Subject: Palletizing cells for our rental fleet

Hello,

We rent palletizing equipment to food and household goods packers, and our own technicians keep it running. Our customers now want a collaborative palletizing cell: a robot arm with a vacuum gripper that stands, with its controls, on one movable base. We would take 300 a year, and can pay about €40,000 each.

The cell takes closed cartons from the end of a conveyor, six a minute, and stacks them on two 1,200 × 800 mm pallets, one on either side, up to 1.6 m above the floor. Cartons weigh up to 14 kg, measure from 300 × 300 to 600 × 400 mm, and are up to 300 mm high. A few products have to be tipped onto their side on the way. The arm must carry 20 kg in all at its flange, and the flange must be ISO 9409-1-50-4-M6, because we own other grippers. It should return to a taught point within ±0.5 mm.

Floor space is scarce. With both pallets in place, the cell may take 2.6 m across and 1.7 m front to back. It moves between lines every few weeks on our pallet trucks, whose forks are 685 mm across the outside, 160 mm wide each and 85 mm high when lowered. Please keep it under 450 kg. It isn't bolted down, and it must not tip in an emergency stop.

The halls are dry but dusty, with some splashing at cleaning time, so the arm needs IP54. There is 230 V single phase at 16 A, and air at 7 bar, of which one cell may use 350 Nl/min. People work nearby without a fence, so ISO 10218 and ISO/TS 15066 apply.

When an axis fails, one technician with hand tools should be able to change it on site in half a shift. We would like to stock few kinds of spares.

Regards,
Fleet engineering

## Design

**Where the arm stands, and what keeps it upright**

The two pallets and the 2.6 m settle the plan. Two pallets take 1.6 m of the width, so 1 m is left for everything else. A cabinet 450 mm wide beside the robot's own 750 mm base would need 2.8 m. I put the column inside the cabinet instead, and both on a deck 750 mm wide. With a pallet against each side the cell is 2.35 m across.

Next is height. The arm's mounting face lies 1,126 mm above the floor, and the shoulder axis at 1,289 mm. I choose an 850 mm upper arm and 715 mm from elbow to wrist. The farthest carton centre is 1.14 m from the base axis, and there the stretched arm still lifts the cups to 2.1 m. Less a 300 mm carton that has to pass over its neighbours, that is a stack of 1.8 m. A lifting column would go higher, but 1.6 m doesn't need it, and it is one more axis to buy and repair. The arm height stays fixed.

Tipping is the hard load case. When the shoulder brake falls in with the arm held out level, it can put 10 N m × 120 = 1,200 N m into the base. About 320 kg doesn't move with the shoulder. On a plain rectangular base the feet sit 322 mm off the centre line and hold 320 × 9.81 × 0.322 = 1,010 N m, so the cell tips. Ballast would cure that, but works against the 450 kg. I make the base a T: outriggers behind the pallets carry feet 792 mm off the centre line. The tipping line then passes about 0.52 m from the centre of mass, which holds some 1,600 N m. Rubber soles keep the feet from sliding.

The deck is folded from 4.76 mm S235 plate, over a 12.7 mm sole plate that takes the threads. Four flat rails under it leave 97 mm for the 85 mm forks. The outriggers slide into the rear cross tube and are screwed, so they can be replaced.

The pedestal is a 203 mm square tube with a 6.35 mm wall. At 1,200 N m it bends by 1.2e6 × 945 / (210,000 × 3.2e7) = 0.00017 rad, or 0.3 mm at full reach. A flat roof of 1.9 mm cabinet sheet would give under the arm's foot, so the cabinet only stands round the pedestal, and a rubber collar closes the gap.

**Six axes from three drives**

Four axes would stack upright cartons. Tipping one onto its side and setting it down in any direction needs six.

Stretched out, the tool's axis is 850 + 715 + 146 = 1,711 mm from the shoulder. The 20 kg alone ask for 20 × 9.81 × 1.71 = 336 N m there, and I estimate that the links add about 300. A 7 N m motor on a 120:1 gear gives 7 × 120 × 0.8 = 670 N m. The elbow sees 169 N m from the load and roughly 90 from the links, against 280 rated. With the cups down, wrist 1 sees 29 N m from the load, against 80.

For the gears, a planetary set with 3 arcminutes of play would move the tool by 1.5 mm at full reach, more than the ±0.5 mm allows. Strain wave gears have practically no play, and their short sets leave room for a hollow shaft. I use size 45 at base and shoulder, size 32 at the elbow and size 25 at all three wrists. The last wrist could do with less torque, but three sizes mean three kinds of spare drive. Each drive has a crossed roller bearing at its output, a spring-applied brake, an encoder that reads motor and output, and its own drive board.

The joint housings are sand-cast in A356 and brought to T6. A die-casting tool for each wouldn't pay at 300 a year, or 900 for the wrist. Sand casting wants thick walls and machined seats, so every seat, socket and thread is cut afterwards. The straight links are drawn 6061 tube, 120.65 × 5 and 101.6 × 4 mm, bonded and pinned to their ends. Flanges, spacers and motor cases are turned. The caps are moulded in ABS: 1,800 a year in three sizes carry their tools.

An axis has to come off on site. Each output flange is a spigot in the next part's socket, held by radial countersunk screws under a spring band. One dowel slides in an open slot and only sets the angle. The technician takes off the caps, unplugs the links, takes the plug housing off the one in the joint's hollow shaft, opens the bands, undoes 14 or 16 screws at each end of the joint and pulls it out. Toward the upper arm, the shoulder has twelve M5 instead.

**Holding a carton that doesn't cover the gripper**

A few large cups would lose everything if one sat on a tape edge. I use 54 cups of 35 mm on two extruded bars, each with a 0.9 mm restrictor. The smallest carton covers 21 of the 27 cups on each bar. A sealed cup holds about 804 mm² × 0.045 MPa = 36 N, so 42 cups give 1,500 N, against 14 × 9.81 × 2 = 275 N at 2 g. One ejector in each bar makes the vacuum, so there is no pump to repair, and both together use 280 Nl/min. The arm lifts only when the vacuum switches on both bars report.

**Wires inside, air outside**

With a drive board in every joint, only 48 V supplies and a bus have to run through the arm. They pass through the hollow shafts, tied at both ends so that they twist and don't rub. I would like the air inside too, but the wrist's bushes leave 9.5 mm, and an 8 mm tube doesn't fit beside a 5.8 mm bundle. The hose runs outside, in conduit as far as the forearm's end, with its slack on the rear wall. It would bend too tightly with the base turned beyond 300°, so the controller stops that axis at 270° each way. The pallets need up to about 145°.

The stop button has two channels. They make the motors slow the arm within 0.5 s, and a fixed safety timer then cuts the drive power and lets all six brakes close. In a power cut, a buffer on the controller's 48 V supply carries the arm through the same ramp. At the drives' peak current that takes 65 A × 48 V × 0.5 s = 1.6 kJ. The air valve is normally open, so a stop doesn't release the carton.

**Putting it together**

The base is welded, coated and put on its feet. The pedestal's top plate is ground, tapped and reamed after welding, then the pedestal is bolted down. The cabinet, of laser-cut and folded DC01 sheet, gets its electrics, is lowered over it and is then wired. Six investment-cast pieces close the corners where two rounded edges meet, which a fold can't. The joints are built on the bench and joined from the base outward. Gripper, door and front panel come last.

**Against the brief**

- 14 kg cartons, 20 kg at the flange: not shown yet, even with the cups down. At full reach the shoulder holds about 640 of its 670 N m and the elbow 260 of its 280, so the finished links have to be weighed before release, and the reach cut if they are heavier.
- Tipping cartons: missed as a continuous load. With the carton held out sideways and its weight taken at the cups, I estimate elbow and wrist 1 at 6% and 2% over their rating. The centre of a 300 mm high carton lies 150 mm farther out, which adds 14 × 9.81 × 0.15 = 21 N m. Wrist 1 then sees about 100 N m against 80 rated and 150 peak, and at full reach the shoulder goes over its rating too. So the controller allows tipping no farther out than the outermost carton's 1.14 m, which spares the shoulder, and for at most half of each ten-second cycle: wrist 1 then averages √((100² + 29²) / 2) = 74 N m, so near its 80 that the motor's heat has to be measured. With the forearm level, the elbow still sees 280 × 1.06 + 21 = 318 N m, so the controller has to bar that pose too.
- Stack of 1.6 m: met on reach, with 1.8 m at the far corner. The forearm's clearance to the cabinet in the lowest inner row is to be tested.
- Six a minute: missed at contact speed. At 120°/s a 100° swing takes about a second, but that is 2.4 m/s at the outermost carton. Against a chest, with an estimated 20 kg of reduced mass, ISO/TS 15066 allows 280 / √(20 × 25,000) = 0.4 m/s, or 5 s each way. Full speed needs a safety scanner that sees nobody near. It isn't in the model yet, and the rate with it is to be tested.
- ±0.5 mm: to be tested.
- Flange: met, with four M6 on a 50 mm circle and a 31.5 mm pilot.
- Floor space: met, 2.35 × 1.53 m over pallets and feet.
- Pallet truck: met, with 12 mm over the forks and openings 722 mm across for their 685.
- Mass: met, at an estimated 370 to 400 kg.
- Tipping in a stop: to be tested. With the arm level it holds by calculation, 1,600 against 1,200 N m. With the arm upright, its sideways push at shoulder height comes on top, and brakes that fell in at full speed could lift a foot for a moment. That is why the motors slow the arm first. From 120°/s in 0.5 s is 4.2 rad/s². With an estimated 100 kg m² and 65 kg m about the shoulder, arm and load then put 100 × 4.2 + 65 × 4.2 × 1.29 = 770 N m into the base, and leaning out, with their weight, up to 420 + √(640² + 350²) = 1,150. At full reach the shoulder then needs 640 + 420 = 1,060 of its 1,070 N m peak, so its speed has to be limited there. If the ramp itself fails, the brakes put in 1,200 + 1,200 / 100 × 65 × 1.29 = 2,200 N m, and a foot lifts. An energy sum has to show that the cell falls back, or the feet must go farther out. On the ramp, base and shoulder travel up to 120 × 0.5 / 2 = 30°, the elbow 38° and the wrists 45°, which the contact tests have to include.
- Supply: met, 2,600 W or 11.3 A. Air: met, 280 Nl/min.
- IP54, ISO 10218 and ISO/TS 15066: to be tested. The arm's couplings have no seal ring in the model yet and need one first.
- Axis change in half a shift: to be tested. 50 to 80 kg rest on the shoulder, and the forearm with wrists and gripper on the elbow, so the service kit includes a hand-winched lift for 200 kg, which holds the arm in a sling before base, shoulder or elbow is opened. Few spares: met, three drive sizes in four housings.
- €40,000: not costed, which has to be done before release. The fixed height, three drive sizes, sand castings and stock tube serve it.

One more need is missed: holding the carton when the shop air fails. There is no vacuum reservoir, so it drops. An air tank behind a check valve, and a pressure switch that makes the arm set the carton down, have to bridge that. At contact speed, swing and lowering take about 5 + 1.6 / 0.4 = 9 s, in which the ejectors use 280 / 60 × 9 = 42 Nl. If the pressure may fall by 3 bar, the tank has to hold at least 14 l. How far it may fall before the cups let go needs a trial, and tank, hoses and the switch's cable need a place between pedestal and rear wall that leaves the deck screws within reach.

The model below doesn't have tank, check valve and switch, and the cell can't be released without them.

design.py (build123d, millimetres) builds the pieces and their assembly, and ends with product, the parts list, where each made piece names the folder of its shop programs. Its other words: bodies: what moves as one, the first standing still; joins: how the copies of a body hold; joints: a tree, each at 0 in the pose drawn; after: joints that move first; holds_by: the pair that keeps a setting, or hand, or load; stops: copies that meet at the end of a range; loops: pins that close a linkage; couples: gears, screws, belts and cables; order: each copy with the way it comes from, and how far; show: about six seconds of the product at work; along: threaded on before the wire is fixed; yearly: how many are made in a year; spec: the ratings, loads, sizes and flows of such a product; drives: what moves each axis; tools: tool points with their payload; unit: two parts of one bought reducer or screw; harnesses: wires and cables with their ends, holds and runs, cut to length. Part 1 of 5:

FILE: design.py
"""Collaborative palletizing cell: a six-axis 20 kg arm with a vacuum gripper, on a control cabinet and a T-shaped base."""
import math
from dataclasses import dataclass
from typing import NamedTuple

from build123d import *


# ---------------------------------------------------------------- standard parts
PITCH = {3: 0.5, 4: 0.7, 5: 0.8, 6: 1, 8: 1.25, 10: 1.5, 12: 1.75, 16: 2, 20: 1.5}
CLEARANCE = {3: 3.4, 4: 4.5, 5: 5.5, 6: 6.6, 8: 9, 10: 11, 12: 13.5, 16: 17.5}
CAP_HEAD = {3: 5.5, 4: 7, 5: 8.5, 6: 10, 8: 13, 10: 16, 12: 18}  # ISO 4762
BUTTON_HEAD = {3: 5.7, 4: 7.6, 5: 9.5, 6: 10.5, 8: 14, 10: 17.5}  # ISO 7380
SUNK_HEAD, SUNK_BELOW = 2.24, 0.5  # ISO 10642: head across, in diameters; depth of its top under the face
NUTS = {4: (7, 3.2), 5: (8, 4.7), 6: (10, 5.2), 12: (17, 4), 16: (24, 14.8), 22: (30, 4)}  # across flats, height
WASHERS = {8: (16, 8.4, 1.6), 10: (20, 10.5, 2), 12: (24, 13, 2.5)}  # ISO 7089
LEAD_IN, SLIP, BOND = 0.5, 0.04, 0.1  # chamfer; play and glue gap on the diameter
SPIGOT_PLAY, BEARING_SEAT, BAND_PRELOAD = 0.08, 0.01, 25  # on the large spigots; k5; degrees that a band is rolled further than it sits
CENTRING = 0.01  # H6/h6: a housing's bore lies this much over the gear's size, and the parts that it centres this much under
EDGE_BREAK, GROUND_BREAK = 0.3, 0.5  # on cut edges that a hand meets: brushed on sheet, ground on the arm plate and the rear cross tube
SPIGOT_RELIEF = 0.3  # a tube end seats on its shoulder, and its spigot stays this far off the socket's floor


# ---------------------------------------------------------------- drives
@dataclass(frozen=True)
class Drive:
    """One size of joint drive. z runs from the housing's output face toward the cap; the side port lies toward +x."""
    size: int  # of the strain wave gear
    ratio: int
    d: float  # housing and cap
    wall: float
    rim: float  # where the slanted rim crosses the axis
    slant: float
    top: float  # of the cap
    crown: float  # radius of the cap's edge
    gear_d: float
    gear_screws: tuple  # thread, length, count, circle
    gear_dowel: tuple  # diameter, length
    output_screws: tuple
    clamp_screws: tuple  # of the flexspline; they lie between the output screws
    clamp_dowel: tuple  # diameter, length, circle
    tight: tuple  # interference of wave generator, of brake hub
    radial_screws: tuple  # thread, length, count
    radial_dowel: tuple  # diameter, length
    spigot: tuple  # diameter, length, rim
    web: float  # front of the output flange's web
    seal: tuple  # bore, width
    roller: tuple  # bore, raceway, width
    spacer: tuple  # bore, length
    spline: tuple  # pitch diameter, width
    boss: tuple  # of the flexspline: diameter, thickness, thickness of its clamp ring
    hub: tuple  # of the wave generator: seal land, length on the shaft, width of the seal in it
    plate: float  # flanges of shield and motor case
    ledge: float  # the housing's tapped ring
    ball: tuple  # bearing number, bore, outside
    stator: tuple  # outside, bore, length
    case: tuple  # outside, rear wall
    shaft_bore: float
    tube: tuple  # outside, wall
    tube_ball: tuple  # bearing number, bore, outside
    brake: tuple  # outside, screw circle
    pillars: tuple  # circle, length
    lead_hole: tuple  # radius, diameter
    board_d: float
    plugs: tuple  # places and turns on the board: link through the shaft, link through the port, motor, brake, encoder, and on the largest a fused outlet
    bridge: tuple  # middle of the row of transistors, and their pitch
    posts: tuple  # places of the tie posts for the link through the shaft and the link through the port, and their height
    loop: float  # height of the motor leads' loop over the board

    gear_bore = property(lambda s: s.gear_d + CENTRING)
    roller_z = property(lambda s: s.seal[1] + 2)
    spacer_z = property(lambda s: s.roller_z + s.roller[2])
    clamp_z = property(lambda s: s.spacer_z + s.boss[1] + s.boss[2])
    spline_z = property(lambda s: s.spacer_z + s.spacer[1])
    shield_z = property(lambda s: s.spline_z + s.spline[1])
    case_z = property(lambda s: s.shield_z + s.plate)
    ledge_z = property(lambda s: s.case_z + s.plate)
    gear_screw_z = property(lambda s: s.ledge_z + s.ledge - 0.5 - s.gear_screws[1])  # under the heads
    gear_dowel_z = property(lambda s: (s.spacer_z + s.ledge_z - s.gear_dowel[1]) / 2)
    stator_end = property(lambda s: s.case_z + 1 + s.stator[2])
    brake_z = property(lambda s: s.stator_end + s.case[1])
    ball_z = property(lambda s: (s.shield_z - BALL_LIP, s.brake_z + BRAKE_PILOT - BALL_LIP - WAVE_SPRING - BALL_WIDTH))
    nose_z = property(lambda s: s.ball_z[0] - s.hub[1])
    shaft_seal_z = property(lambda s: s.ball_z[0] - SNAP_GROOVE - 0.7 - SHAFT_SEAL)
    brake_hub_z = property(lambda s: s.brake_z + BRAKE_PILOT + 0.5)
    shaft_end = property(lambda s: s.brake_hub_z + BRAKE_HUB)
    code_z = property(lambda s: s.brake_z + BRAKE_LENGTH + 1)  # the code rings' tracks
    reader_z = property(lambda s: s.code_z + READER_GAP)
    mount_d = property(lambda s: s.case[0] + 4)
    slot_floor = property(lambda s: s.brake[0] / 2 - 3)  # of the mount's two ways for the leads
    mount_z = property(lambda s: s.reader_z + READER + MOUNT_PLATE)
    tube_ball_z = property(lambda s: s.reader_z + READER + 1)
    board_z = property(lambda s: s.mount_z + BOARD_SPACER)
    cap_rings = property(lambda s: (s.pillars[0] - 10, s.pillars[0] / 2))
    boss_z = property(lambda s: s.board_z + BOARD + s.pillars[1])


# At their lowest preload and a friction of 0.12 the gear screws hold 2130, 600 and 280 N m; the brakes give 1200, 480 and 180.
BIG = Drive(size=45, ratio=120, d=180, wall=7, rim=148, slant=30, top=207, crown=20, gear_d=155,
            gear_screws=(8, 90, 16, 138), gear_dowel=(8, 80), output_screws=(10, 30, 12, 84, 7.5), clamp_screws=(12, 25, 8, 54, 0), clamp_dowel=(6, 14, 62), tight=(0.05, 0.07),
            radial_screws=(8, 20, 16), radial_dowel=(8, 20), spigot=(158, 26, 13), web=-5,
            seal=(145, 6), roller=(36, 112, 20), spacer=(124, 38), spline=(115, 19), boss=(72, 4.5, 6), hub=(37, 16, 4), plate=4, ledge=17,
            ball=(6807, 35, 47), stator=(115, 72, 46), case=(121, 6), shaft_bore=27, tube=(25.4, 1.5), tube_ball=(6705, 25, 32),
            brake=(96, 84), pillars=(110, 30), lead_hole=(52.5, 10), board_d=146,
            plugs=((-46, 27, 90), (46, 27, 90), (0, -51, 0), (-21, 41, 0), (-4, 62, 180), (52, -20, 90)), bridge=(0, -34, 6), posts=((-21, 12), (68, -10), 23), loop=22)
MID = Drive(size=32, ratio=120, d=144, wall=6, rim=116, slant=25, top=163, crown=18, gear_d=110,
            gear_screws=(5, 70, 16, 100), gear_dowel=(5, 60), output_screws=(8, 20, 12, 60, 7.5), clamp_screws=(8, 20, 8, 40, 0), clamp_dowel=(5, 12, 44), tight=(0.04, 0.05),
            radial_screws=(6, 20, 14), radial_dowel=(6, 20), spigot=(116, 20, 13), web=-3,
            seal=(100, 5), roller=(26, 78, 15), spacer=(88, 28), spline=(82, 14), boss=(52, 3.2, 4), hub=(28, 12, 3), plate=4, ledge=12,
            ball=(6805, 25, 37), stator=(82, 52, 33), case=(89, 5), shaft_bore=18, tube=(15.875, 1.2), tube_ball=(6702, 15, 21),
            brake=(64, 54), pillars=(78, 20), lead_hole=(36, 7.5), board_d=116,
            plugs=((-39, 17, 180), (36, 16, 90), (-4, -45, 0), (-33, 31, 90), (-3, 49, 180)), bridge=(-4, -28, 6), posts=((-17, 8), (54, -9), 19), loop=24)
SMALL = Drive(size=25, ratio=100, d=96, wall=4.5, rim=105, slant=18, top=141, crown=10, gear_d=85,
              gear_screws=(4, 55, 16, 75), gear_dowel=(4, 50), output_screws=(6, 16, 8, 44), clamp_screws=(6, 16, 8, 30, 0), clamp_dowel=(3, 8, 32), tight=(0.035, 0.04),
              radial_screws=(4, 12, 14), radial_dowel=(5, 12), spigot=(82, 15, 8), web=-2,
              seal=(77, 4), roller=(20, 58, 12), spacer=(66, 24), spline=(62, 10), boss=(40, 3, 3), hub=(22, 11, 3), plate=3, ledge=10,
              ball=(6804, 20, 32), stator=(60, 40, 28), case=(66, 5), shaft_bore=14, tube=(12.7, 1), tube_ball=(6701, 12, 18),
              brake=(54, 47), pillars=(61, 18), lead_hole=(29, 6), board_d=84,
              plugs=((-31, 13, 0), (25, 11, 0), (-2, -35, 0), (-19, 24, 0), (-2, 35, 180)), bridge=(-2, -22, 4.2), posts=((-14, 6), (38, -9), 16), loop=22)
BALL_WIDTH, BALL_LIP, WAVE_SPRING, TUBE_BALL_WIDTH = 7, 1.5, 1, 4
GEAR_DOWEL_ANGLES, GEAR_DOWEL_PLAY, SLOT_PLAY = (90, 315), 0.1, 0.05
CLAMP_DOWEL_GAP = 0.2  # under the clamp ring
TUBE_CONE = (1.5, 15)  # length and angle of the cable tube's lead-in
SNAP_RING, SNAP_GROOVE, SHAFT_SEAL = 1.2, 1.3, 4
BRAKE_LENGTH, BRAKE_HUB, BRAKE_PILOT, BRAKE_DISC, BRAKE_SCREW_SEAT = 14, 4.5, 3.5, (4.2, 6.2), 12
CODE_RING, READER_GAP, READER, SET_SCREW_DROP = 6, 1, 2, 3.5
BOARD, BOARD_SPACER, THERMAL_PAD, MOUNT_PLATE, MOUNT_SKIRT, LEAD_SLOT, POST_HOLE = 1.6, 2.5, 3, 3, 3, 12, 3
PILLAR_ANGLES, BRAKE_ANGLES, LEAD_ANGLE, SMALL_LEAD_ANGLE = (60, 180, 300), (30, 150, 270), 215, 120
CAP_PANEL = 0.8  # depth of the round panel in a cap's top
CAP_WALL, CAP_DRAFT, BAND, SEAM = 2.5, 1, 0.46, 1
CAP_GASKET, CAP_GAP = 3, 2  # closed-cell foam, free and fitted


class Housing(NamedTuple):
    """A T-shaped housing: the drive's barrel and a side port that takes the next spigot."""
    drive: Drive
    port_z: float
    port_d: float
    port_x: float  # the port's end face
    socket: tuple  # diameter, depth
    fixing: Drive  # the size whose radial screws and dowels the port takes
    band: float


BASE = Housing(BIG, 92, 176, 140, BIG.spigot[:2], BIG, 24)
SHOULDER = Housing(BIG, 118, 146, 100, (112, 5), None, 0)
ELBOW = Housing(MID, 73, 136, 118, (116, 22), MID, 25)
WRIST = Housing(SMALL, 63, 93, 82, SMALL.spigot[:2], SMALL, 14)
PORT_BLEND = 5
RATING_PLATE, RATING_Z = (50, 45), 29  # degrees round the base housing, height; its middle

# ---------------------------------------------------------------- links
ARM_X, MOUNT_Z = 780, 1126
UPPER_ARM, FOREARM, FOREARM_OFFSET = 850, 715, 134
POSE = (-1, -7, 139.5, -42.5, 0, 0)  # J1 to J6, from the arm upright
FOOT_D, FOOT_H, FOOT_FLANGE, FOOT_BORE, FOOT_POCKET = 230, 70, 14, 146, 24
FOOT_SCREWS, FOOT_DOWELS = (10, 35, 6, 204), (120, 300)
FOOT_DOWEL, FOOT_DOWEL_DEPTH, FOOT_SLOT = (8, 20), 10, 10  # the first dowel stands in a reamed hole of the foot, the second in a slot that points at the first
FOOT_FLAT, FOOT_SOCKET_Z = (100, 50, 6), 22  # the socket's flat: from the axis, width, floor
FOOT_RECESS, TIE_BRIDGE, BRIDGE_SCREW, TIE_SLOTS = (176, 8), (14, 4), (40, 69), (6, 3, 12)
UPPER_TUBE, FORE_TUBE = (120.65, 5), (101.6, 4)  # outside, wall
ROOT_FLANGE, ROOT_SCREWS, ROOT_SEAT, TUBE_SPIGOT, TUBE_PLAY = 11, (5, 16, 12, 134), 5.5, 40, 0.4
ROOT_LENGTH, HEAD_LENGTH, END_LENGTH = 13, 13, 17
TUBE_PIN, ROOT_DOWEL, ROOT_DOWEL_PLAY = (6, 10), (5, 14), 0.1
BEND_D, BEND_START, BEND_END, BEND_BAND = 142, 30, 165, 18
BEND_NECK = ((0, 142, 110), (10, 142, 110), (20, 142, 110))  # depth, outside, inside
BEND_ROWS = ((0, 142, 114), (15, 140, 124), (30, 133, 120), (45, 124, 112), (60, 115, 103), (75, 108, 96), (90, 104, 91))  # angle round the bend
BEND_TAIL = ((135, 102, 85), (BEND_END, FORE_TUBE[0], 83))  # along the forearm
TOOL_D, TOOL_BODY, TOOL_FACE, TOOL_BAND, TOOL_SOCKET_Z = 93, 51, 64, 20, 33
TOOL_EDGE, TOOL_FLOOR = 6, 6 - TOOL_BODY
TOOL_SOCKET_ANGLES = (180, 50)  # outputs; inputs
TOOL_BOARD, TOOL_BOARD_SCREWS, TOOL_POST = 66, 54, (0, -11)
TOOL_PLUGS = ((0, -26, 90), (-20, 14, 0), (-2, 26, 180))  # link, outputs, inputs
ISO_D, ISO_SCREWS, ISO_PILOT, ISO_DOWEL = 63, (6, 16, 4, 50), 31.5, 6  # ISO 9409-1-50-4-M6
CONDUIT, AIR_TUBE, STRAP_WIDTH = 21.8, 8, 8
UPPER_STRAPS, FORE_STRAPS, STRAP_ANGLES = (96, 578), (10, 430), (330, 195)

# ---------------------------------------------------------------- gripper
STEM_D, STEM_HEIGHT, STEM_HEAD, STEM_FOOT, STEM_FILLET = 32, 155, 8, (100, 10), 3
STEM_NECK, STEM_SCREWS = (39, 14), (6, 16, 4, 80)
KEY_HOLE = 11  # for the driver of the tool screws
GRIP_PLATE, GRIP_SCREW_X = (150, 270, 7.94), 60
BAR_LENGTH, BAR_WIDTH, BAR_HEIGHT, BAR_Y = 370, 125, 50, 72.5
BAR_WALLS, BAR_RIB, BAR_SCREWS = (3, 3, 6), 53, (56.5, 19)  # side, top and bottom wall
END_COVER = 8
GASKET, SQUEEZED, EXHAUST_CORD, EXHAUST_GAP = 1, 0.85, 3, 2.4  # cover gasket and exhaust O-ring, free and fitted
CUP_D, CUP_HEIGHT, CUP_PITCH, CUP_COUNT = 35, 48, (41, 42), (9, 3)
RESTRICTOR, GRIPPED_KPA = 0.9, 45  # bore in each cup's insert; vacuum at which the switches report
EJECTOR_AT, EJECTOR_DROP, EXHAUST = (170, -26), 20, 16
VACUUM_SWITCH, VACUUM_PORT = (12, 22), (28, 4)
UNION_AT, Y_PIECE = (-62, 88), ((110, 0, 126), 28)

# ---------------------------------------------------------------- base
DECK_Z, DECK_END, DECK_WIDTH, DECK_T, DECK_R = 140, 1425, 750, 4.76, 6
SKIRT, NOTCH, APRON, LIP = 54, 29, 130, 24
FORK_NOTCHES = ((374, 583), (889, 1096))
FRONT_TUBE, REAR_TUBE, OUTRIGGER, RAIL = (63.5, 53.975, 6.35), (69.85, 69.85, 3.2), (60.325, 60.325, 6.35), (76.2, 25.4, 4)  # wide, high, wall
TUBE_R, PLUG_HEAD, REAR_SPAN, OUTRIGGER_SPAN, OUTRIGGER_LENGTH = 8, 3, 1150, 1650, 450
SOLE, SOLE_X, RAIL_Y = (1240, 620, 12.7), 700, (-240, -100, 100, 240)  # the rails leave 97 for a pallet truck's 85 forks
FRONT_FOOT, REAR_FOOT_Y, TIP_FOOT_Y, LOCK_SCREW_Y = (28, 322), 555, 792, 400
SENSOR_X, SENSOR_Y, SENSOR_Z, DECK_CABLE = 1350, 362, 113, (125, 0)  # facing the pallet's corner block
SENSOR_WINDOW, SENSOR_BRACKET = 18, (50, 36)
COLUMN, COLUMN_FOOT, COLUMN_SCREWS, GUSSET = (203.2, 203.2, 6.35), (360, 330, 15.88), (150, 140), (55, 160, 9.53)
ARM_PLATE, ARM_PLATE_R = (250, 250, 25), 12

# ---------------------------------------------------------------- cabinet
CAB_LENGTH, CAB_WIDTH, CAB_TOP, CREST, SLOPE = 1135, 450, 1120, 485, 23
SHEET, FRAME_T, EDGE_R, ROOF_WIDTH, FLOOR_FLANGE = 1.9, 3.04, 18, 380, 56
CORNER_TAIL = (CAB_WIDTH - ROOF_WIDTH) / 2 - EDGE_R  # from a corner's ball to the roof
DOOR_X, DOOR_Z, DOOR_CREST, DOOR_GAP = (84, 1051), (180, 1044), 513, 3
DOOR_SCREWS = [(103, 382), (103, 782), (300, 199), (746, 199), (1032, 382), (1032, 782), (746, 1025), (300, 933)]
LOCK_AT, LOCK_DEPTH, DOOR_SWING = (133, 579), 30, 105
DOOR_TUBE, DOOR_TUBE_INSET, RIVET_NUT, DOOR_STUD_Z = (25.4, 1.5, 3), 19, (9, 12), 620  # side, wall, corner; from the opening's edge
DOOR_GASKET, GASKET_INSET = (8, 8), 20  # width and free height of the foam strip, which is squeezed to 5.7
JAMB_DEPTH, JAMB_FLANGE, JAMB_SCREW_INSET, HINGE_ROOM = 33, 30, 13, 3
HINGE_AT, HINGE_PIN, HINGE_BUSH, HINGE_SCREWS = (DOOR_X[1] - DOOR_TUBE_INSET, 12), 8, (12, 12), (30, 50)
STAY_PIVOT, STAY_PIN, STAY_Z, STAY_BAR = (-120, 3), (-420, 34), 220, (18, 3)  # from the hinge
STAY_PIVOT_SCREWS, STAY_PIN_SCREWS = (20, 40), (-12, 12)
LUG = 1
PANEL_Z, PANEL_GAP, PANEL_SCREW_Y, PANEL_SCREW_Z = (170, 848), 2, 174, (193, 510, 827)
VENT_Z, FAN_HOLES, REAR_BROW = 302, 105, 50
SCREEN, SCREEN_X, SCREEN_CUT, SCREEN_STUDS = (226, 372, 6), -230, (196, 342), (105, 120)
BUTTON_ROW, BUTTON_PITCH, UPPER_BUTTONS, LAMP_AT, PANEL_HOLE = -396, 90, (-53, 135), (528, 165), 22.4
CABLE_EXIT, CABLE_HOLE = (995, 0), 32
PLUG_TRAVEL = 20  # the cable's hole is a slot, so that the arm's plug can be drawn
ARM_CABLE, ROOF_COLLAR = 16, (16, 3, 1)  # the collar's width, thickness and stretch on the arm plate
CONDUIT_CLAMP, CONDUIT_GUIDE = (56, 30, 40, CONDUIT, 4), (60, 90, 56, 28, 12)  # width, height, depth, bore and radius of the mouths
BLOCK_SCREW_PITCH, GUIDE_TILT, REAR_VENT = 38, -15, (-20, 980)
FLOOR_SCREWS = [(x, y) for x in (130, 560, 1040) for y in (-179, 179)]
CONTROLLER, CONTROLLER_X, CONTROLLER_SCREWS = (410, 235, 307), 365, (170, 130)
MOUNTING_PLATE, MOUNTING_AT, MOUNTING_SCREWS, STANDOFF = (480, 300, 2.66), (350, 690), (225, 135), 20
DIN_RAIL, DIN_SCREW_X = 400, 188
REAR_PARTS = {"isolator": (150, 850), "valve": (50, 760), "earth": (160, 700), "bond": (-160, 560), "outlet": (-130, 1045), "clamp": (-130, 975), "guide": (100, 1050)}  # y, z
INLET_X, INLETS = 1070, {"mains": 600, "line": 430, "air": 310}  # heights on the far wall, clear of the conduit's loop
GLASS = (176, 312)
# Place and size of the sockets on the controller's top
CONTROLLER_SOCKETS = {"mains": ((60, 60), (42, 34)), "arm": ((150, -70), (30, 30)), "lamps": ((160, 60), (36, 14)), "valve": ((170, 10), (14, 14)), "network": ((-90, 0), (18, 18)),
                      "console": ((-150, 80), (44, 14)), "near sensor": ((-160, -20), (18, 14)), "far sensor": ((-160, 20), (18, 14)), "line": ((160, 95), (36, 14))}
SCREEN_DEPTH, BUTTON_DEPTH, FAN_DEPTH, SENSOR_LENGTH = 45, 36, 25, 40
SOCKET_HEIGHT = 3
SCREEN_SOCKETS = [(0, y, -SCREEN_DEPTH - SOCKET_HEIGHT) for y in (100, 0)]


# ================================================================ modelling helpers
class Bore(NamedTuple):
    """A drilled hole. depth is that of the full diameter; a blind one ends in the drill's point."""
    at: tuple
    along: tuple
    d: float
    depth: float
    tapped: bool = False
    blind: bool = False
    sink: float = 0  # countersink across
    reamed: bool = False

    core = property(lambda h: round(h.d - PITCH[h.d] + 0.01, 1) if h.tapped else h.d)
    drilled_depth = property(lambda h: h.depth + (3 * PITCH[h.d] if h.tapped and h.blind else 0))


UP, DOWN, ALONG = (0, 0, 1), (0, 0, -1), (1, 0, 0)
ON_FLOOR = (Align.CENTER, Align.CENTER, Align.MIN)


def sin(a): return math.sin(math.radians(a))
def cos(a): return math.cos(math.radians(a))
def tan(a): return math.tan(math.radians(a))
def polar(r, a, z=0): return (r * cos(a), r * sin(a), z)
def spaced(count, start=0): return [start + 360 * k / count for k in range(count)]
def corners(x, y): return [(i * x, j * y) for i in (-1, 1) for j in (-1, 1)]
def facing(at, way): return Plane(at, z_dir=way).location
def point(place, p): return tuple((place * Pos(p)).position)
def way(place, v): return tuple((place * Pos(v)).position - place.position)


def chamfered(profile):
    """The corners (radius, z) of a profile of (diameter, z) or (diameter, z, chamfer)."""
    points, out = [Vector(p[0] / 2, p[1]) for p in profile], []
    for k, (p, row) in enumerate(zip(points, profile)):
        out += [p + (q - p).normalized() * row[2] for q in (points[k - 1], points[(k + 1) % len(points)])] if len(row) > 2 else [p]
    return [(p.X, p.Y) for p in out]


def turned(profile, mode=Mode.ADD, at=Location()):
    """Revolves a profile about the z axis of a place."""
    section = Face(Wire.make_polygon([(r, 0, z) for r, z in chamfered(profile)]))
    revolve(section.moved(at), Axis.Z.located(at), mode=mode)


def ring(outside, bore, z0, z1, mode=Mode.ADD, at=Location()):
    turned([(bore, z0), (outside, z0), (outside, z1), (bore, z1)], mode, at)


def block(x, y, z, mode=Mode.ADD):
    """A box between two values of x, y and z."""
    with Locations((sum(x) / 2, sum(y) / 2, sum(z) / 2)):
        Box(abs(x[1] - x[0]), abs(y[1] - y[0]), abs(z[1] - z[0]), mode=mode)


def drill(bores):
    """Cuts holes; threads are plain, at the major diameter."""
    cutters = []
    for h in bores:
        mouth = [(h.sink + 2, -1), (h.d, (h.sink - h.d) / 2)] if h.sink else [(h.d, -1)]
        end = [(h.core, h.depth), (h.core, h.drilled_depth)] if h.tapped and h.blind else []
        tip = h.drilled_depth + (h.core / 2 / tan(59) if h.blind else 0)
        section = Face(Wire.make_polygon([(d / 2, 0, z) for d, z in [(0, -1), *mouth, (h.d, h.depth), *end, (0, tip)]]))
        cutters.append(Solid.revolve(section, 360, Axis.Z).moved(facing(h.at, h.along)))
    add(cutters, mode=Mode.SUBTRACT)


def cut_edges(sheet, thickness):
    """The edges that a sheet's outline and openings leave on its two sides, without the round holes."""
    cuts = [f for f in sheet.faces().filter_by(GeomType.PLANE) if 2 * f.area / f.outer_wire().length < thickness]
    return ShapeList(e for f in cuts for e in f.edges() if abs(e.length - thickness) > 0.01)


def bolt_ring(screws, z, depth, tapped=False):
    """The first screw lies half a pitch from +x, unless its angle is given."""
    thread, _, count, circle, *first = screws
    return [Bore(polar(circle / 2, a, z), UP, thread if tapped else CLEARANCE[thread], depth, tapped) for a in spaced(count, *first or [180 / count])]


def radial_pins(d, z, pin, depth, angles, at=Location()):
    return [Bore(point(at, polar(d / 2, a, z)), way(at, polar(-1, a)), pin, depth + 1, reamed=True) for a in angles]


def gear_dowel_holes(s, z, depth, play=GEAR_DOWEL_PLAY):
    """Two dowels are pressed through the spacer. They clock bearing, circular spline, shield, motor case and housing, one way only."""
    return [Bore(polar(s.gear_screws[3] / 2, a, z), UP, s.gear_dowel[0] + play, depth, reamed=not play) for a in GEAR_DOWEL_ANGLES]


def stack_holes(s, z, depth, tapped=False, play=GEAR_DOWEL_PLAY):
    return bolt_ring(s.gear_screws, z, depth + 1, tapped) + gear_dowel_holes(s, z, depth + 1, play)


def socket_holes(s, outside, socket, at=Location()):
    """Countersunk radial holes under the band of a socket whose mouth is at z = 0 and which runs toward -z.
    Their screws draw its wall onto the spigot, and carry the coupling's torque and bending on their cones, without play."""
    thread, _, count = s.radial_screws
    seat, z = outside / 2 - BAND, -socket[1] / 2
    wall = seat - socket[0] / 2
    return [Bore(point(at, polar(seat, a, z)), way(at, polar(-1, a)), CLEARANCE[thread], wall + 1, sink=SUNK_HEAD * thread + 2 * SUNK_BELOW) for a in spaced(count, 180 / count)]


def dowel_slot(s, outside, socket):
    """Middle along x, length, width and depth of the open slot in a socket's mouth. The spigot's one dowel slides into it, and only clocks the coupling."""
    (bore, depth), pin = socket, s.radial_dowel[0]
    return -(outside + bore) / 4, (outside - bore) / 2 + 2, pin + SLOT_PLAY, (depth + pin) / 2 + 0.5


def cut_dowel_slot(s, outside, socket, at=Location()):
    middle, length, width, depth = dowel_slot(s, outside, socket)
    with Locations(at * Pos(middle, 0, -depth)):
        Box(length, width, depth + 1, align=ON_FLOOR, mode=Mode.SUBTRACT)


def spigot_holes(s, d, z, rim):
    thread, _, count = s.radial_screws
    return [Bore(polar(d / 2, a, z), polar(-1, a), thread, rim + 1, tapped=True) for a in spaced(count, 180 / count)] + radial_pins(d, z, s.radial_dowel[0], rim, [180])


# ================================================================ arm: housings and caps
def rim_plane(s, above=0):
    return Plane((0, 0, s.rim), x_dir=(cos(s.slant), 0, sin(s.slant)), z_dir=(-sin(s.slant), 0, cos(s.slant))).offset(above)


def port(h):
    """The middle of the port's end face, z pointing out."""
    return Plane((h.port_x, 0, h.port_z), x_dir=UP, z_dir=(1, 0, 0)).location


def housing_skin(h, stock=0):
    """Barrel and port, blended, before the rim is cut."""
    s = h.drive
    with BuildPart() as skin:
        ring(s.d, 0, -stock, s.top + stock, at=Rot(Z=180))
        ring(h.port_d, 0, -h.port_x, stock, at=port(h))
        fillet(skin.edges().filter_by(GeomType.BSPLINE), min(PORT_BLEND, h.port_z - h.port_d / 2 - 1))
    return skin.part


def housing_room(h, stock=0):
    """The hollow of a housing; with stock, as its core leaves it."""
    s, (socket, depth) = h.drive, h.socket
    inside, behind, neck = s.d - 2 * s.wall, s.ledge_z + s.ledge, s.case[0] + 1 - 2 * stock
    throat, lead = socket - 6, 0 if stock else LEAD_IN
    with BuildPart() as room:
        ring(throat, 0, -h.port_x, stock + 1, at=port(h))
        ring(s.gear_d + 2 * s.wall, 0, -1, behind, Mode.SUBTRACT, Rot(Z=180))
        if not stock:
            turned([(0, -depth), (socket, -depth), (socket, -lead), (socket + 4 * lead, lead), (0, lead)], at=port(h))
        mouth = [(s.gear_bore + 4 * lead, -lead), (s.gear_bore, lead)] if lead else [(s.gear_bore - 2 * stock, -stock - 1)]
        turned([(0, mouth[0][1]), *mouth, (s.gear_bore - 2 * stock, s.ledge_z - stock, *[2] * bool(stock)), (neck, s.ledge_z - stock), (neck, behind),
                (inside, behind, 3), (inside, s.top + stock + 1), (0, s.top + stock + 1)], at=Rot(Z=180))
    return room.part


def housing_holes(h):
    s = h.drive
    ledge = stack_holes(s, s.ledge_z, s.ledge, tapped=True)
    if h.fixing:
        return ledge + socket_holes(h.fixing, h.port_d, h.socket, port(h))
    thread, _, count, circle = ROOT_SCREWS
    return [*ledge, *(Bore(point(port(h), polar(circle / 2, a)), (-1, 0, 0), thread, 12, True, True) for a in spaced(count, 180 / count)),
            Bore(point(port(h), (0, circle / 2, 0)), (-1, 0, 0), ROOT_DOWEL[0], ROOT_DOWEL[1] / 2 + 1, blind=True, reamed=True)]


def make_housing(h):
    with BuildPart() as housing:
        add(housing_skin(h))
        split(bisect_by=rim_plane(h.drive), keep=Keep.BOTTOM)
        add(housing_room(h), mode=Mode.SUBTRACT)
        if h.band:
            ring(h.port_d + 2, h.port_d - 2 * BAND, -h.band, 1, Mode.SUBTRACT, port(h))
            cut_dowel_slot(h.fixing, h.port_d, h.socket, port(h))
        drill(housing_holes(h))
    return housing.part


def cap_dome(s, inset=0):
    """The cap's outside, or its inside, from below the rim's lowest point."""
    low = s.rim - s.d / 2 * tan(s.slant) - 5
    with BuildPart() as dome:
        turned([(0, low), (s.d + 1 - 2 * inset, low), (s.d + 1 - 2 * inset - 2 * (s.top - inset - low) * tan(CAP_DRAFT), s.top - inset), (0, s.top - inset)])
        fillet(dome.edges().filter_by(GeomType.CIRCLE).sort_by(Axis.Z)[-1], s.crown - inset)
    return dome.part


def cap_outside(s):
    """The dome with its sunken round panel, the raised disc in that, and three screw wells."""
    with BuildPart() as outside:
        add(cap_dome(s))
        (panel, disc), floor = s.cap_rings, s.top - CAP_PANEL
        turned([(disc + 0.5, floor), (panel - 0.5, floor), (panel, s.top + 1), (disc, s.top + 1)], Mode.SUBTRACT)
        for a in PILLAR_ANGLES:
            turned([(0, s.boss_z), (3.4, s.boss_z), (3.5, s.boss_z + CAP_WALL), (6.4, s.boss_z + CAP_WALL), (6.8, s.top + 1), (0, s.top + 1)],
                   Mode.SUBTRACT, Pos(polar(s.pillars[0] / 2, a)))
    return outside.part


def cap_inside(s):
    with BuildPart() as inside:
        add(cap_dome(s, CAP_WALL))
        for a in PILLAR_ANGLES:
            turned([(0, s.boss_z), (10, s.boss_z), (10.6, s.top), (0, s.top)], Mode.SUBTRACT, Pos(polar(s.pillars[0] / 2, a)))
        fillet([wire.edge() for wire in inside.faces().filter_by(GeomType.PLANE).sort_by(Axis.Z)[-1].inner_wires()], 1)
        (panel, disc), ceiling = s.cap_rings, s.top - CAP_WALL
        turned([(disc, ceiling - CAP_PANEL), (panel + 1, ceiling - CAP_PANEL), (panel + 7, ceiling + CAP_PANEL), (disc - 6, ceiling + CAP_PANEL)], Mode.SUBTRACT)
    return inside.part


def make_cap(s):
    with BuildPart() as cap:
        add(cap_outside(s))
        add(cap_inside(s), mode=Mode.SUBTRACT)
        split(bisect_by=rim_plane(s, CAP_GAP), keep=Keep.TOP)
    return cap.part


def make_cap_gasket(s):
    with BuildPart() as gasket:
        with BuildSketch():
            for r, mode in ((s.d / 2 - 0.5, Mode.ADD), (s.d / 2 - s.wall, Mode.SUBTRACT)):
                Ellipse(r / cos(s.slant), r, mode=mode)
        extrude(amount=CAP_GASKET)
    return gasket.part


BAND_ARC = 359


def make_band(d, width):
    """A rolled spring strip that closes over the radial screws."""
    with BuildPart() as band:
        with BuildSketch(Plane.XZ):
            with Locations((d / 2 - BAND / 2 - 0.02, -width / 2)):
                Rectangle(BAND, width - 0.4)
        revolve(axis=Axis.Z, revolution_arc=BAND_ARC)
    return band.part


def make_rating_plate():
    """It is left blank, and is stuck on the base housing's barrel opposite the port."""
    arc, high = RATING_PLATE
    with BuildPart() as plate:
        with BuildSketch(Plane.XZ):
            with Locations(((BIG.d + BOND + BAND) / 2, 0)):
                Rectangle(BAND, high)
        revolve(axis=Axis.Z, revolution_arc=arc)
    return plate.part


# ================================================================ arm: the drives' made pieces
def turned_piece(profile, bores=()):
    with BuildPart() as piece:
        turned(profile)
        if bores:
            drill(bores)
    return piece.part


def output_flange_profile(s):
    d, length, rim = s.spigot
    front, back, hub, tube = -SEAM - length, s.roller_z, s.roller[1] - 4, s.tube_ball[1] + SLIP
    return [(d - 2 * rim, front, LEAD_IN), (d - SPIGOT_PLAY, front, 1), (d - SPIGOT_PLAY, -SEAM), (s.seal[0], -SEAM), (s.seal[0], back - 1, LEAD_IN), (hub, back - 1),
            (hub, back), (s.roller[0] - SLIP, back), (s.roller[0] - SLIP, back + 6, LEAD_IN), (tube, back + 6, LEAD_IN), (tube, s.web + 2),
            (tube_bore(s.tube), s.web + 2), (tube_bore(s.tube), s.web, 0.3), (d - 2 * rim, s.web)]


def output_flange_holes(s):
    d, length, rim = s.spigot
    return bolt_ring(s.output_screws, s.web, s.roller_z - s.web + 1) + spigot_holes(s, d, -SEAM - length / 2, rim)


def make_output_flange(s):
    return turned_piece(output_flange_profile(s), output_flange_holes(s))


def clamp_ring_profile(s):
    """Its pilot centres the flexspline on the output bearing's bore."""
    bore, pilot, face = s.tube[0] + 2, s.roller[0] - 2 * CENTRING, s.spacer_z + s.boss[1]
    return [(bore, s.spacer_z - 4, LEAD_IN), (pilot, s.spacer_z - 4, LEAD_IN), (pilot, face), (s.boss[0], face, LEAD_IN), (s.boss[0], s.clamp_z, 0.2), (bore, s.clamp_z, LEAD_IN)]


def clamp_ring_holes(s):
    return [h._replace(along=DOWN) for h in bolt_ring(s.clamp_screws, s.clamp_z, s.boss[2] + 1)]


def make_clamp_ring(s):
    return turned_piece(clamp_ring_profile(s), clamp_ring_holes(s))


def gear_spacer_profile(s):
    return [(s.spacer[0], s.spacer_z, LEAD_IN), (s.gear_d - SLIP, s.spacer_z, LEAD_IN), (s.gear_d - SLIP, s.spline_z, LEAD_IN), (s.spacer[0], s.spline_z, LEAD_IN)]


def gear_spacer_holes(s):
    return stack_holes(s, s.spacer_z, s.spacer[1], play=0)


def make_gear_spacer(s):
    return turned_piece(gear_spacer_profile(s), gear_spacer_holes(s))


def front_shield_profile(s, stock=0):
    """One bore takes the shaft seal and the locating bearing, which lies between a snap ring and the lip."""
    seat, hub, pilot, end = s.ball[2], s.ball[2] + 6, s.gear_d - CENTRING + 2 * stock, s.ball_z[0] + BALL_WIDTH
    return [(seat, s.shaft_seal_z, LEAD_IN), (hub, s.shaft_seal_z, LEAD_IN), (hub, s.shield_z), (pilot, s.shield_z, LEAD_IN + stock), (pilot, s.case_z, LEAD_IN + stock), (hub, s.case_z),
            (hub, end + BALL_LIP, LEAD_IN), (seat - 4, end + BALL_LIP), (seat - 4, end), (seat, end)]


def snap_groove(s):
    """Diameter, front and back."""
    return s.ball[2] + 1, s.ball_z[0] - SNAP_GROOVE, s.ball_z[0]


def front_shield_holes(s):
    return stack_holes(s, s.shield_z, s.plate)


def make_front_shield(s):
    d, front, back = snap_groove(s)
    with BuildPart() as shield:
        turned(front_shield_profile(s))
        ring(d, 0, front, back, Mode.SUBTRACT)
        drill(front_shield_holes(s))
    return shield.part


def brake_pilot(s):
    return s.ball[2] + 3


def motor_case_profile(s):
    seat, stator, pilot, lip, end = s.ball[2] + 0.02, s.stator[0] + BOND, brake_pilot(s) - SLIP, s.ball[2] - 4, s.brake_z + BRAKE_PILOT
    return [(stator, s.case_z, LEAD_IN), (s.gear_d - SLIP, s.case_z, LEAD_IN), (s.gear_d - SLIP, s.ledge_z, LEAD_IN), (s.case[0] - SPIGOT_PLAY, s.ledge_z),
            (s.case[0] - SPIGOT_PLAY, s.brake_z, LEAD_IN), (pilot, s.brake_z), (pilot, end, 0.3), (lip, end), (lip, end - BALL_LIP), (seat, end - BALL_LIP),
            (seat, s.stator_end, 0.2), (stator, s.stator_end)]


def motor_case_holes(s):
    depth = s.case[1] + 0.5
    tapped = [polar(circle / 2, a, s.brake_z) for circle in (s.pillars[0], s.brake[1]) for a in BRAKE_ANGLES]
    return [*stack_holes(s, s.case_z, s.plate), *(Bore(at, DOWN, 3, depth + 1, tapped=True, blind=True) for at in tapped),
            Bore(polar(s.lead_hole[0], LEAD_ANGLE, s.brake_z), DOWN, s.lead_hole[1], depth, blind=True, sink=s.lead_hole[1] + 0.8)]


def make_motor_case(s):
    return turned_piece(motor_case_profile(s), motor_case_holes(s))


def rotor_span(s):
    return s.ball_z[0] + BALL_WIDTH + 3, s.ball_z[1] - 1


def rotor_shaft_profile(s, stock=0):
    """From the nose: wave generator seat, bearing seat, collar, magnet seat, bearing seat, brake hub seat."""
    b, (front, rear), collar = s.ball[1], s.ball_z, rotor_span(s)[0]
    seat, nose, brake = b + BEARING_SEAT + 2 * stock, b - 2 + s.tight[0] + 2 * stock, b - 1 + s.tight[1] + 2 * stock
    return [(s.shaft_bore, s.nose_z, 0.3), (nose, s.nose_z, LEAD_IN), (nose, front + 0.3), (seat, front + 0.3, 0.3),
            (seat, front + BALL_WIDTH), (b + 3, front + BALL_WIDTH), (b + 3, collar - 2), (b + 5, collar - 2), (b + 5, collar), (b + 3, collar),
            (b + 3, rear, 0.3), (seat, rear), (seat, s.brake_hub_z, 0.2), (brake, s.brake_hub_z), (brake, s.shaft_end, LEAD_IN), (s.shaft_bore, s.shaft_end, 0.3)]


def make_rotor_shaft(s):
    return turned_piece(rotor_shaft_profile(s))


def cable_tube_span(s):
    return s.web + 2, s.tube_ball_z + TUBE_BALL_WIDTH + TUBE_CONE[0]


def cable_tube_outside(s):
    """Ground to one diameter from end to end, with a cone that leads it through the tube seal's lip."""
    (front, back), d, (length, angle) = cable_tube_span(s), s.tube_ball[1] + BEARING_SEAT, TUBE_CONE
    return [(d, front), (d, back - length), (d - 2 * length * tan(angle), back)]


def tube_bore(size):
    return size[0] - 2 * size[1]


def make_cable_tube(s):
    return turned_piece([*cable_tube_outside(s), *((tube_bore(s.tube), z) for z in reversed(cable_tube_span(s)))])


def encoder_mount_profile(s):
    """It sits on the motor case and centres the reader and the cable tube's bearing; its top takes the board's heat to the housing."""
    bore, seat, skirt, roof, top = s.brake[0] + 1, s.tube_ball[2], s.brake_z - MOUNT_SKIRT, s.reader_z + READER, s.tube_ball_z + TUBE_BALL_WIDTH
    return [(s.case[0], skirt, LEAD_IN), (s.mount_d, skirt, LEAD_IN), (s.mount_d, s.mount_z, LEAD_IN), (seat + 4, s.mount_z), (seat + 4, top, 0.3), (seat, top, 0.3),
            (seat, s.tube_ball_z), (seat - 2.5, s.tube_ball_z), (seat - 2.5, roof), (bore, roof), (bore, s.brake_z, LEAD_IN), (s.case[0], s.brake_z)]


def encoder_mount_holes(s):
    r = s.pillars[0] / 2
    return [*(Bore(polar(r, a, s.mount_z), DOWN, CLEARANCE[3], s.mount_z - s.brake_z + 0.5, sink=SUNK_HEAD * 3 + 2 * SUNK_BELOW) for a in BRAKE_ANGLES),
            *(Bore(polar(r, a, s.mount_z), DOWN, 3, 7, tapped=True, blind=True) for a in PILLAR_ANGLES)]


def make_encoder_mount(s):
    with BuildPart() as mount:
        turned(encoder_mount_profile(s))
        with BuildSketch(Plane.XY.offset(s.mount_z)):
            for a in (SMALL_LEAD_ANGLE, LEAD_ANGLE):
                with Locations(polar(s.slot_floor + 20, a)):
                    Rectangle(40, LEAD_SLOT, rotation=a)
        extrude(amount=s.brake_z - MOUNT_SKIRT - s.mount_z, mode=Mode.SUBTRACT)
        drill(encoder_mount_holes(s))
    return mount.part


def board_notches(s):
    """Angle, radius of the round end's centre and width of the notches for the link harness, the small leads and the motor's leads."""
    return [(0, s.posts[1][0], -2 * s.posts[1][1] - POST_D - 1), (SMALL_LEAD_ANGLE, s.brake[0] / 2 + 12, LEAD_SLOT), (LEAD_ANGLE, s.lead_hole[0] + 3, s.lead_hole[1] + 3)]


def make_drive_board(s):
    with BuildPart() as board:
        with BuildSketch():
            Circle(s.board_d / 2)
            Circle(s.tube_ball[2] / 2 + 2.5, mode=Mode.SUBTRACT)
            with PolarLocations(s.pillars[0] / 2, 3, PILLAR_ANGLES[0]):
                Circle(1.6, mode=Mode.SUBTRACT)
            with Locations(*s.posts[:2]):
                Circle(POST_HOLE / 2, mode=Mode.SUBTRACT)
            for a, r, width in board_notches(s):
                with Locations(polar(r + 20, a)):
                    SlotCenterToCenter(40, width, rotation=a, mode=Mode.SUBTRACT)
        extrude(amount=BOARD)
    return board.part


def make_tool_board():
    with BuildPart() as board:
        with BuildSketch():
            Circle(TOOL_BOARD / 2)
            with PolarLocations(TOOL_BOARD_SCREWS / 2, 3, PILLAR_ANGLES[0]):
                Circle(1.6, mode=Mode.SUBTRACT)
            with Locations(TOOL_POST):
                Circle(POST_HOLE / 2, mode=Mode.SUBTRACT)
        extrude(amount=BOARD)
    return board.part


# ================================================================ arm: the drives' bought parts
def plain_ring(outside, bore, z0, z1, bores=()):
    return turned_piece([(bore, z0), (outside, z0), (outside, z1), (bore, z1)], bores)


def make_seal(bore, outside, width, z):
    heel = bore + (outside - bore) / 3
    return turned_piece([(heel, z), (outside, z), (outside, z + width), (heel, z + width), (bore, z + width / 2 + 0.5), (bore, z + width / 2 - 0.5)])


def seals(s):
    """Three seals close the gear's grease in: on the output flange, on the wave generator's hub, and in that hub on the cable tube."""
    return {"Lip seal": (s.seal[0], s.gear_bore, s.seal[1], 0.5), "Shaft seal": (s.hub[0], s.ball[2], SHAFT_SEAL, s.shaft_seal_z),
            "Tube seal": (s.tube_ball[1] + BEARING_SEAT, s.ball[1] - 2, s.hub[2], s.nose_z - s.hub[2])}


def make_roller_outer(s):
    with BuildPart() as outer:
        ring(s.gear_d - CENTRING, s.roller[1] + 0.1, s.roller_z, s.spacer_z)
        drill(stack_holes(s, s.roller_z, s.roller[2]))
        drill([h._replace(d=CAP_HEAD[s.gear_screws[0]] + 0.5) for h in bolt_ring(s.gear_screws, s.roller_z, s.gear_screw_z - s.roller_z)])
    return outer.part


def roller_inner_holes(s):
    return [h for screws in (s.output_screws, s.clamp_screws) for h in bolt_ring(screws, s.roller_z, s.roller[2] + 1, tapped=True)]


def clamp_dowel_holes(s, play=0):
    """Two hardened dowels share the gear's torque with the clamp screws. They are pressed into the output bearing and stand in the flexspline's boss, under the clamp ring."""
    pin, length, circle = s.clamp_dowel
    return [Bore(polar(circle / 2, a, s.spacer_z + s.boss[1] - CLAMP_DOWEL_GAP), DOWN, pin + play, length, blind=True, reamed=True) for a in spaced(2, 180 / s.clamp_screws[2])]


def make_roller_inner(s):
    return plain_ring(s.roller[1], s.roller[0], s.roller_z, s.spacer_z, roller_inner_holes(s) + clamp_dowel_holes(s))


def make_circular_spline(s):
    return plain_ring(s.gear_d - CENTRING, s.spline[0] + 0.2, s.spline_z, s.shield_z, stack_holes(s, s.spline_z, s.spline[1]))


def make_flexspline(s):
    d, bore, (boss, thick, _), z = s.spline[0], s.roller[0], s.boss, s.spacer_z
    return turned_piece([(bore, z), (boss, z), (boss, z + 1.5), (d, z + 1.5), (d, s.shield_z - 1), (d - 3, s.shield_z - 1), (d - 3, z + 2.5), (boss, z + 2.5),
                         (boss, z + thick), (bore, z + thick)], bolt_ring(s.clamp_screws, z, thick + 1) + clamp_dowel_holes(s, 2 * CENTRING))


def make_wave_generator(s):
    """Dished round the shield's boss; its hub clamps the locating bearing's inner ring."""
    bore, (land, _, seal), cam, dish = s.ball[1] - 2, s.hub, s.spline[0] - 3.2, s.ball[2] + 8
    front, floor = s.nose_z - seal - LEAD_IN, s.shaft_seal_z - 1
    return turned_piece([(bore, front, LEAD_IN), (dish + 10, front, 2), (dish + 10, s.spline_z + 1), (cam, s.spline_z + 1), (cam, s.shield_z - 1), (dish, s.shield_z - 1),
                         (dish, floor), (land, floor), (land, s.ball_z[0], 0.3), (bore, s.ball_z[0])])


def raceway(ball, width, play=0):
    """The row of balls is drawn as a ridge on the inner ring"""
    _, bore, outside = ball
    d, rise = bore + (outside - bore) / 3 - play, (outside - bore) / 12
    return [(d, 0), (d, width / 2 - rise), (d + 2 * rise, width / 2), (d, width / 2 + rise), (d, width)]


def make_ball_inner(ball, width):
    return turned_piece([(ball[1], 0), *raceway(ball, width, 0.2), (ball[1], width)])


def make_ball_outer(ball, width):
    return turned_piece([(ball[2], 0), *raceway(ball, width), (ball[2], width)])


def make_snap_ring(s):
    d, _, back = snap_groove(s)
    with BuildPart() as snap:
        ring(d, d - 4, back - SNAP_RING, back)
        block((0, d), (-4, 4), (back - SNAP_RING, back), Mode.SUBTRACT)
    return snap.part


def make_wave_spring(s):
    z = s.ball_z[1] + BALL_WIDTH
    return plain_ring(s.ball[2] - 0.5, s.ball[2] - 4, z, z + WAVE_SPRING)


def make_stator(s):
    return plain_ring(s.stator[0], s.stator[1], s.stator_end - s.stator[2], s.stator_end)


def make_rotor(s):
    return plain_ring(s.stator[1] - 1.2, s.ball[1] + 3 + BOND, *rotor_span(s))


def make_brake(s):
    bore, room, z, (low, high) = s.ball[1] + 9, s.brake[1] - 4.5, s.brake_z, BRAKE_DISC
    holes = [Bore(polar(s.brake[1] / 2, a, z + BRAKE_LENGTH), DOWN, d, depth) for a in BRAKE_ANGLES for d, depth in ((CLEARANCE[3], BRAKE_LENGTH), (6, BRAKE_LENGTH - BRAKE_SCREW_SEAT))]
    with BuildPart() as brake:
        turned([(brake_pilot(s), z), (s.brake[0], z), (s.brake[0], z + BRAKE_LENGTH), (bore, z + BRAKE_LENGTH), (bore, z + high + 0.1), (room, z + high + 0.1),
                (room, z + low - 0.1), (brake_pilot(s), z + low - 0.1)])
        drill(holes[::2])
        drill(holes[1::2])
    return brake.part

def brake_spline(s, z):
    with BuildSketch(Plane.XY.offset(z)) as spline:
        Circle(s.ball[1] / 2 + 2.6)
        with PolarLocations(s.ball[1] / 2 + 2.6, 6):
            Rectangle(2, 3)
    return spline.sketch


def make_brake_hub(s):
    b = s.ball[1]
    with BuildPart() as hub:
        extrude(brake_spline(s, s.brake_hub_z), BRAKE_HUB - 2)
        ring(b + 2, 0, s.brake_hub_z, s.shaft_end)
        ring(b - 1, 0, s.brake_hub_z, s.shaft_end, Mode.SUBTRACT)
    return hub.part


def make_brake_disc(s):
    """It slides on the hub's spline, and lifts off with the brake over both code rings."""
    low, high = BRAKE_DISC
    with BuildPart() as disc:
        ring(s.brake[1] - 5.5, 0, s.brake_z + low, s.brake_z + high)
        extrude(brake_spline(s, s.brake_z), BRAKE_LENGTH, mode=Mode.SUBTRACT)
    return disc.part


def set_screw_hole(s, outside, d):
    return Bore((-outside / 2, 0, s.code_z - SET_SCREW_DROP), ALONG, d, 5)


def make_motor_code_ring(s):
    b, z = s.ball[1], s.shaft_end
    return turned_piece([(b + 2 + BOND, z - 2), (b + 5, z - 2), (b + 5, s.code_z), (b, s.code_z), (b, z), (b + 2 + BOND, z)], [set_screw_hole(s, b + 5, CLEARANCE[3])])


def output_code_ring_hole(s):
    return set_screw_hole(s, s.ball[1] - 2, 3)


def make_output_code_ring(s):
    return plain_ring(s.ball[1] - 2, s.tube_ball[1] + BEARING_SEAT + CENTRING, s.code_z - CODE_RING, s.code_z, [output_code_ring_hole(s)])


def set_screw_place(s):
    return facing((-(s.tube_ball[1] + BEARING_SEAT) / 2 - 3, 0, s.code_z - SET_SCREW_DROP), (-1, 0, 0))


def make_reader(s):
    return plain_ring(s.brake[0] + 1 - SLIP, s.tube_ball[1] + 2, s.reader_z, s.reader_z + READER)


def make_cable_bush(s):
    d = tube_bore(s.tube)
    with BuildPart() as bush:
        turned([(d - 1.2, -5), (d, -5, 0.3), (d, 0), (d + 3, 0), (d + 3, 2), (d - 1.2, 2)])
        fillet(bush.faces().sort_by(Axis.Z)[-1].inner_wires()[0].edges(), 1.8)
    return bush.part


def cable_bush_places(s):
    return [Pos(Z=s.web) * Rot(X=180), Pos(Z=cable_tube_span(s)[1])]


def make_thermal_pad(s):
    x, y, pitch = s.bridge
    with BuildPart() as pad:
        with Locations((x, y + 1, s.mount_z)):
            Box(round(6 * pitch + 2), round(3 * pitch), THERMAL_PAD, align=ON_FLOOR)
    return pad.part


def make_board_spacer():
    return plain_ring(6, 3.2, 0, BOARD_SPACER)


PILLAR_STUD = 10


def make_pillar(length):
    with BuildPart() as pillar:
        with BuildSketch():
            RegularPolygon(2.5, 6, major_radius=False)
        extrude(amount=length)
        ring(3, 0, -PILLAR_STUD, 0)
        ring(3, 0, length - 7, length, Mode.SUBTRACT)
    return pillar.part


POST_D = 5


def make_tie_post(height):
    """A split barb holds it in the board; the cable tie goes through its eye."""
    with BuildPart() as post:
        turned([(0, -BOARD - 2), (POST_HOLE - 0.6, -BOARD - 2), (POST_HOLE + 0.7, -BOARD), (POST_HOLE, -BOARD), (POST_HOLE, 0), (POST_D + 2, 0), (POST_D + 2, 1), (POST_D, 3), (POST_D, height), (0, height)])
        block((-0.5, 0.5), (-3, 3), (-BOARD - 2, 0), Mode.SUBTRACT)
        block((-1.4, 1.4), (-3, 3), (height - 3, height - 1.5), Mode.SUBTRACT)
    return post.part


# ================================================================ arm: foot and links
def foot_profile():
    socket, depth = BASE.socket
    seat, neck = BASE.port_d - 2 * BAND, FOOT_H - BASE.band
    return [(FOOT_BORE, FOOT_RECESS[1], 1), FOOT_RECESS, (FOOT_RECESS[0], 0, 1), (FOOT_D, 0, 1), (FOOT_D, FOOT_FLANGE - 2), (FOOT_D - 12, FOOT_FLANGE + 4),
            (BIG.d, neck), (seat, neck), (seat, FOOT_H, LEAD_IN), (socket, FOOT_H, LEAD_IN), (socket, FOOT_H - depth), (FOOT_BORE, FOOT_H - depth, 1)]


BRIDGE_SCREWS = [(BRIDGE_SCREW[0], side * BRIDGE_SCREW[1]) for side in (-1, 1)]


def foot_holes():
    return [*bolt_ring(FOOT_SCREWS, 0, FOOT_FLANGE + 1), *socket_holes(BIG, BASE.port_d, BASE.socket, Pos(Z=FOOT_H)),
            Bore(polar(FOOT_SCREWS[3] / 2, FOOT_DOWELS[0]), UP, FOOT_DOWEL[0], FOOT_DOWEL_DEPTH, blind=True, reamed=True),
            *(Bore((*at, FOOT_RECESS[1]), UP, 4, 11, tapped=True, blind=True) for at in BRIDGE_SCREWS),
            Bore((FOOT_FLAT[0], 0, FOOT_SOCKET_Z), (-1, 0, 0), 20, 30, tapped=True)]


def foot_pockets():
    """Angle, inner end, width, corner radius and floor of the screws' pockets and of the socket's flat."""
    screws = [(a, (FOOT_SCREWS[3] - FOOT_POCKET) / 2, FOOT_POCKET, 11, FOOT_FLANGE) for a in spaced(FOOT_SCREWS[2], 30)]
    return [*screws, (0, FOOT_FLAT[0], FOOT_FLAT[1], 10, FOOT_FLAT[2])]


def make_foot():
    with BuildPart() as foot:
        turned(foot_profile(), at=Rot(Z=180))
        for a, start, width, radius, floor in foot_pockets():
            with BuildSketch(Plane.XY.offset(floor)):
                with Locations(polar(start + 30, a)):
                    RectangleRounded(60, width, radius, rotation=a)
            extrude(amount=FOOT_H, mode=Mode.SUBTRACT)
        with BuildSketch():
            with Locations(polar(FOOT_SCREWS[3] / 2, FOOT_DOWELS[1])):
                SlotOverall(FOOT_SLOT, FOOT_DOWEL[0] + SLOT_PLAY, rotation=FOOT_DOWELS[1])
        extrude(amount=FOOT_DOWEL_DEPTH, mode=Mode.SUBTRACT)
        chamfer(foot.edges(Select.LAST).group_by(Axis.Z)[0], LEAD_IN)
        cut_dowel_slot(BIG, BASE.port_d, BASE.socket, Pos(Z=FOOT_H))
        drill(foot_holes())
    return foot.part


def make_tie_bridge():
    """It spans the foot's bore and takes the twist of the first link, so that the arm comes off with its harness."""
    (wide, thick), (long, narrow, apart) = TIE_BRIDGE, TIE_SLOTS
    with BuildPart() as bridge:
        with BuildSketch():
            SlotCenterToCenter(2 * BRIDGE_SCREW[1], wide, rotation=90)
            with GridLocations(0, 2 * BRIDGE_SCREW[1], 1, 2):
                Circle(CLEARANCE[4] / 2, mode=Mode.SUBTRACT)
            with GridLocations(0, apart, 1, 2):
                SlotOverall(long, narrow, mode=Mode.SUBTRACT)
        extrude(amount=thick)
    return bridge.part


def tube_spigot(tube):
    return tube_bore(tube) - TUBE_PLAY


def tube_pins(d, z, at=Location()):
    """Two pins clock a bonded tube end, and so keep the link's two axes parallel."""
    return radial_pins(d, z, TUBE_PIN[0], TUBE_PIN[1] - 3, (90, 270), at)


def arm_tube_holes(size, z0, z1):
    return tube_pins(size[0], z0 + TUBE_SPIGOT / 2) + tube_pins(size[0], z1 - TUBE_SPIGOT / 2)


def make_arm_tube(size, z0, z1):
    return plain_ring(size[0], tube_bore(size), z0, z1, arm_tube_holes(size, z0, z1))


def arm_root_profile():
    pilot, spigot, end = SHOULDER.socket[0] - SPIGOT_PLAY, tube_spigot(UPPER_TUBE), ROOT_LENGTH + TUBE_SPIGOT
    return [(102, -4, 1), (pilot, -4, LEAD_IN), (pilot, 0), (SHOULDER.port_d, 0, LEAD_IN), (SHOULDER.port_d, ROOT_FLANGE, LEAD_IN), (UPPER_TUBE[0], ROOT_FLANGE),
            (UPPER_TUBE[0], ROOT_LENGTH), (spigot, ROOT_LENGTH), (spigot, end, 1), (102, end, 1)]


def arm_root_holes():
    return [*bolt_ring(ROOT_SCREWS, 0, ROOT_FLANGE + 1), *tube_pins(tube_spigot(UPPER_TUBE), ROOT_LENGTH + TUBE_SPIGOT / 2),
            Bore((0, ROOT_SCREWS[3] / 2, 0), UP, ROOT_DOWEL[0] + ROOT_DOWEL_PLAY, ROOT_DOWEL[1] / 2 + 1, blind=True)]


def arm_root_counterbores():
    return [Bore((*h.at[:2], ROOT_FLANGE), DOWN, 9.5, ROOT_FLANGE - ROOT_SEAT) for h in bolt_ring(ROOT_SCREWS, 0, 0)]


def make_arm_root():
    with BuildPart() as root:
        turned(arm_root_profile())
        drill(arm_root_holes())
        drill(arm_root_counterbores())
    return root.part


def arm_head_profile():
    (d, depth), spigot, end = ELBOW.socket, tube_spigot(UPPER_TUBE), -HEAD_LENGTH - TUBE_SPIGOT
    length = depth - SPIGOT_RELIEF
    return [(102, end, 1), (spigot, end, 1), (spigot, -HEAD_LENGTH), (UPPER_TUBE[0], -HEAD_LENGTH), (UPPER_TUBE[0], -10), (ELBOW.port_d, -3), (ELBOW.port_d, 0),
            (d - SPIGOT_PLAY, 0), (d - SPIGOT_PLAY, length, 1), (d - 22, length, 1), (d - 22, -6), (102, -14)]


def arm_head_holes():
    return spigot_holes(MID, ELBOW.socket[0], ELBOW.socket[1] / 2, 11) + tube_pins(tube_spigot(UPPER_TUBE), -HEAD_LENGTH - TUBE_SPIGOT / 2)


def make_arm_head():
    return turned_piece(arm_head_profile(), arm_head_holes())


def forearm_end_profile():
    (d, depth), spigot, end = WRIST.socket, tube_spigot(FORE_TUBE), -END_LENGTH - TUBE_SPIGOT
    length = depth - SPIGOT_RELIEF
    return [(86, end, 1), (spigot, end, 1), (spigot, -END_LENGTH), (FORE_TUBE[0], -END_LENGTH), (FORE_TUBE[0], -14), (WRIST.port_d, 0),
            (d - SPIGOT_PLAY, 0), (d - SPIGOT_PLAY, length, 1), (d - 16, length, 1), (d - 16, -4), (86, -14)]


def forearm_end_holes():
    return spigot_holes(SMALL, WRIST.socket[0], WRIST.socket[1] / 2, 8) + tube_pins(tube_spigot(FORE_TUBE), -END_LENGTH - TUBE_SPIGOT / 2)


def make_forearm_end():
    return turned_piece(forearm_end_profile(), forearm_end_holes())
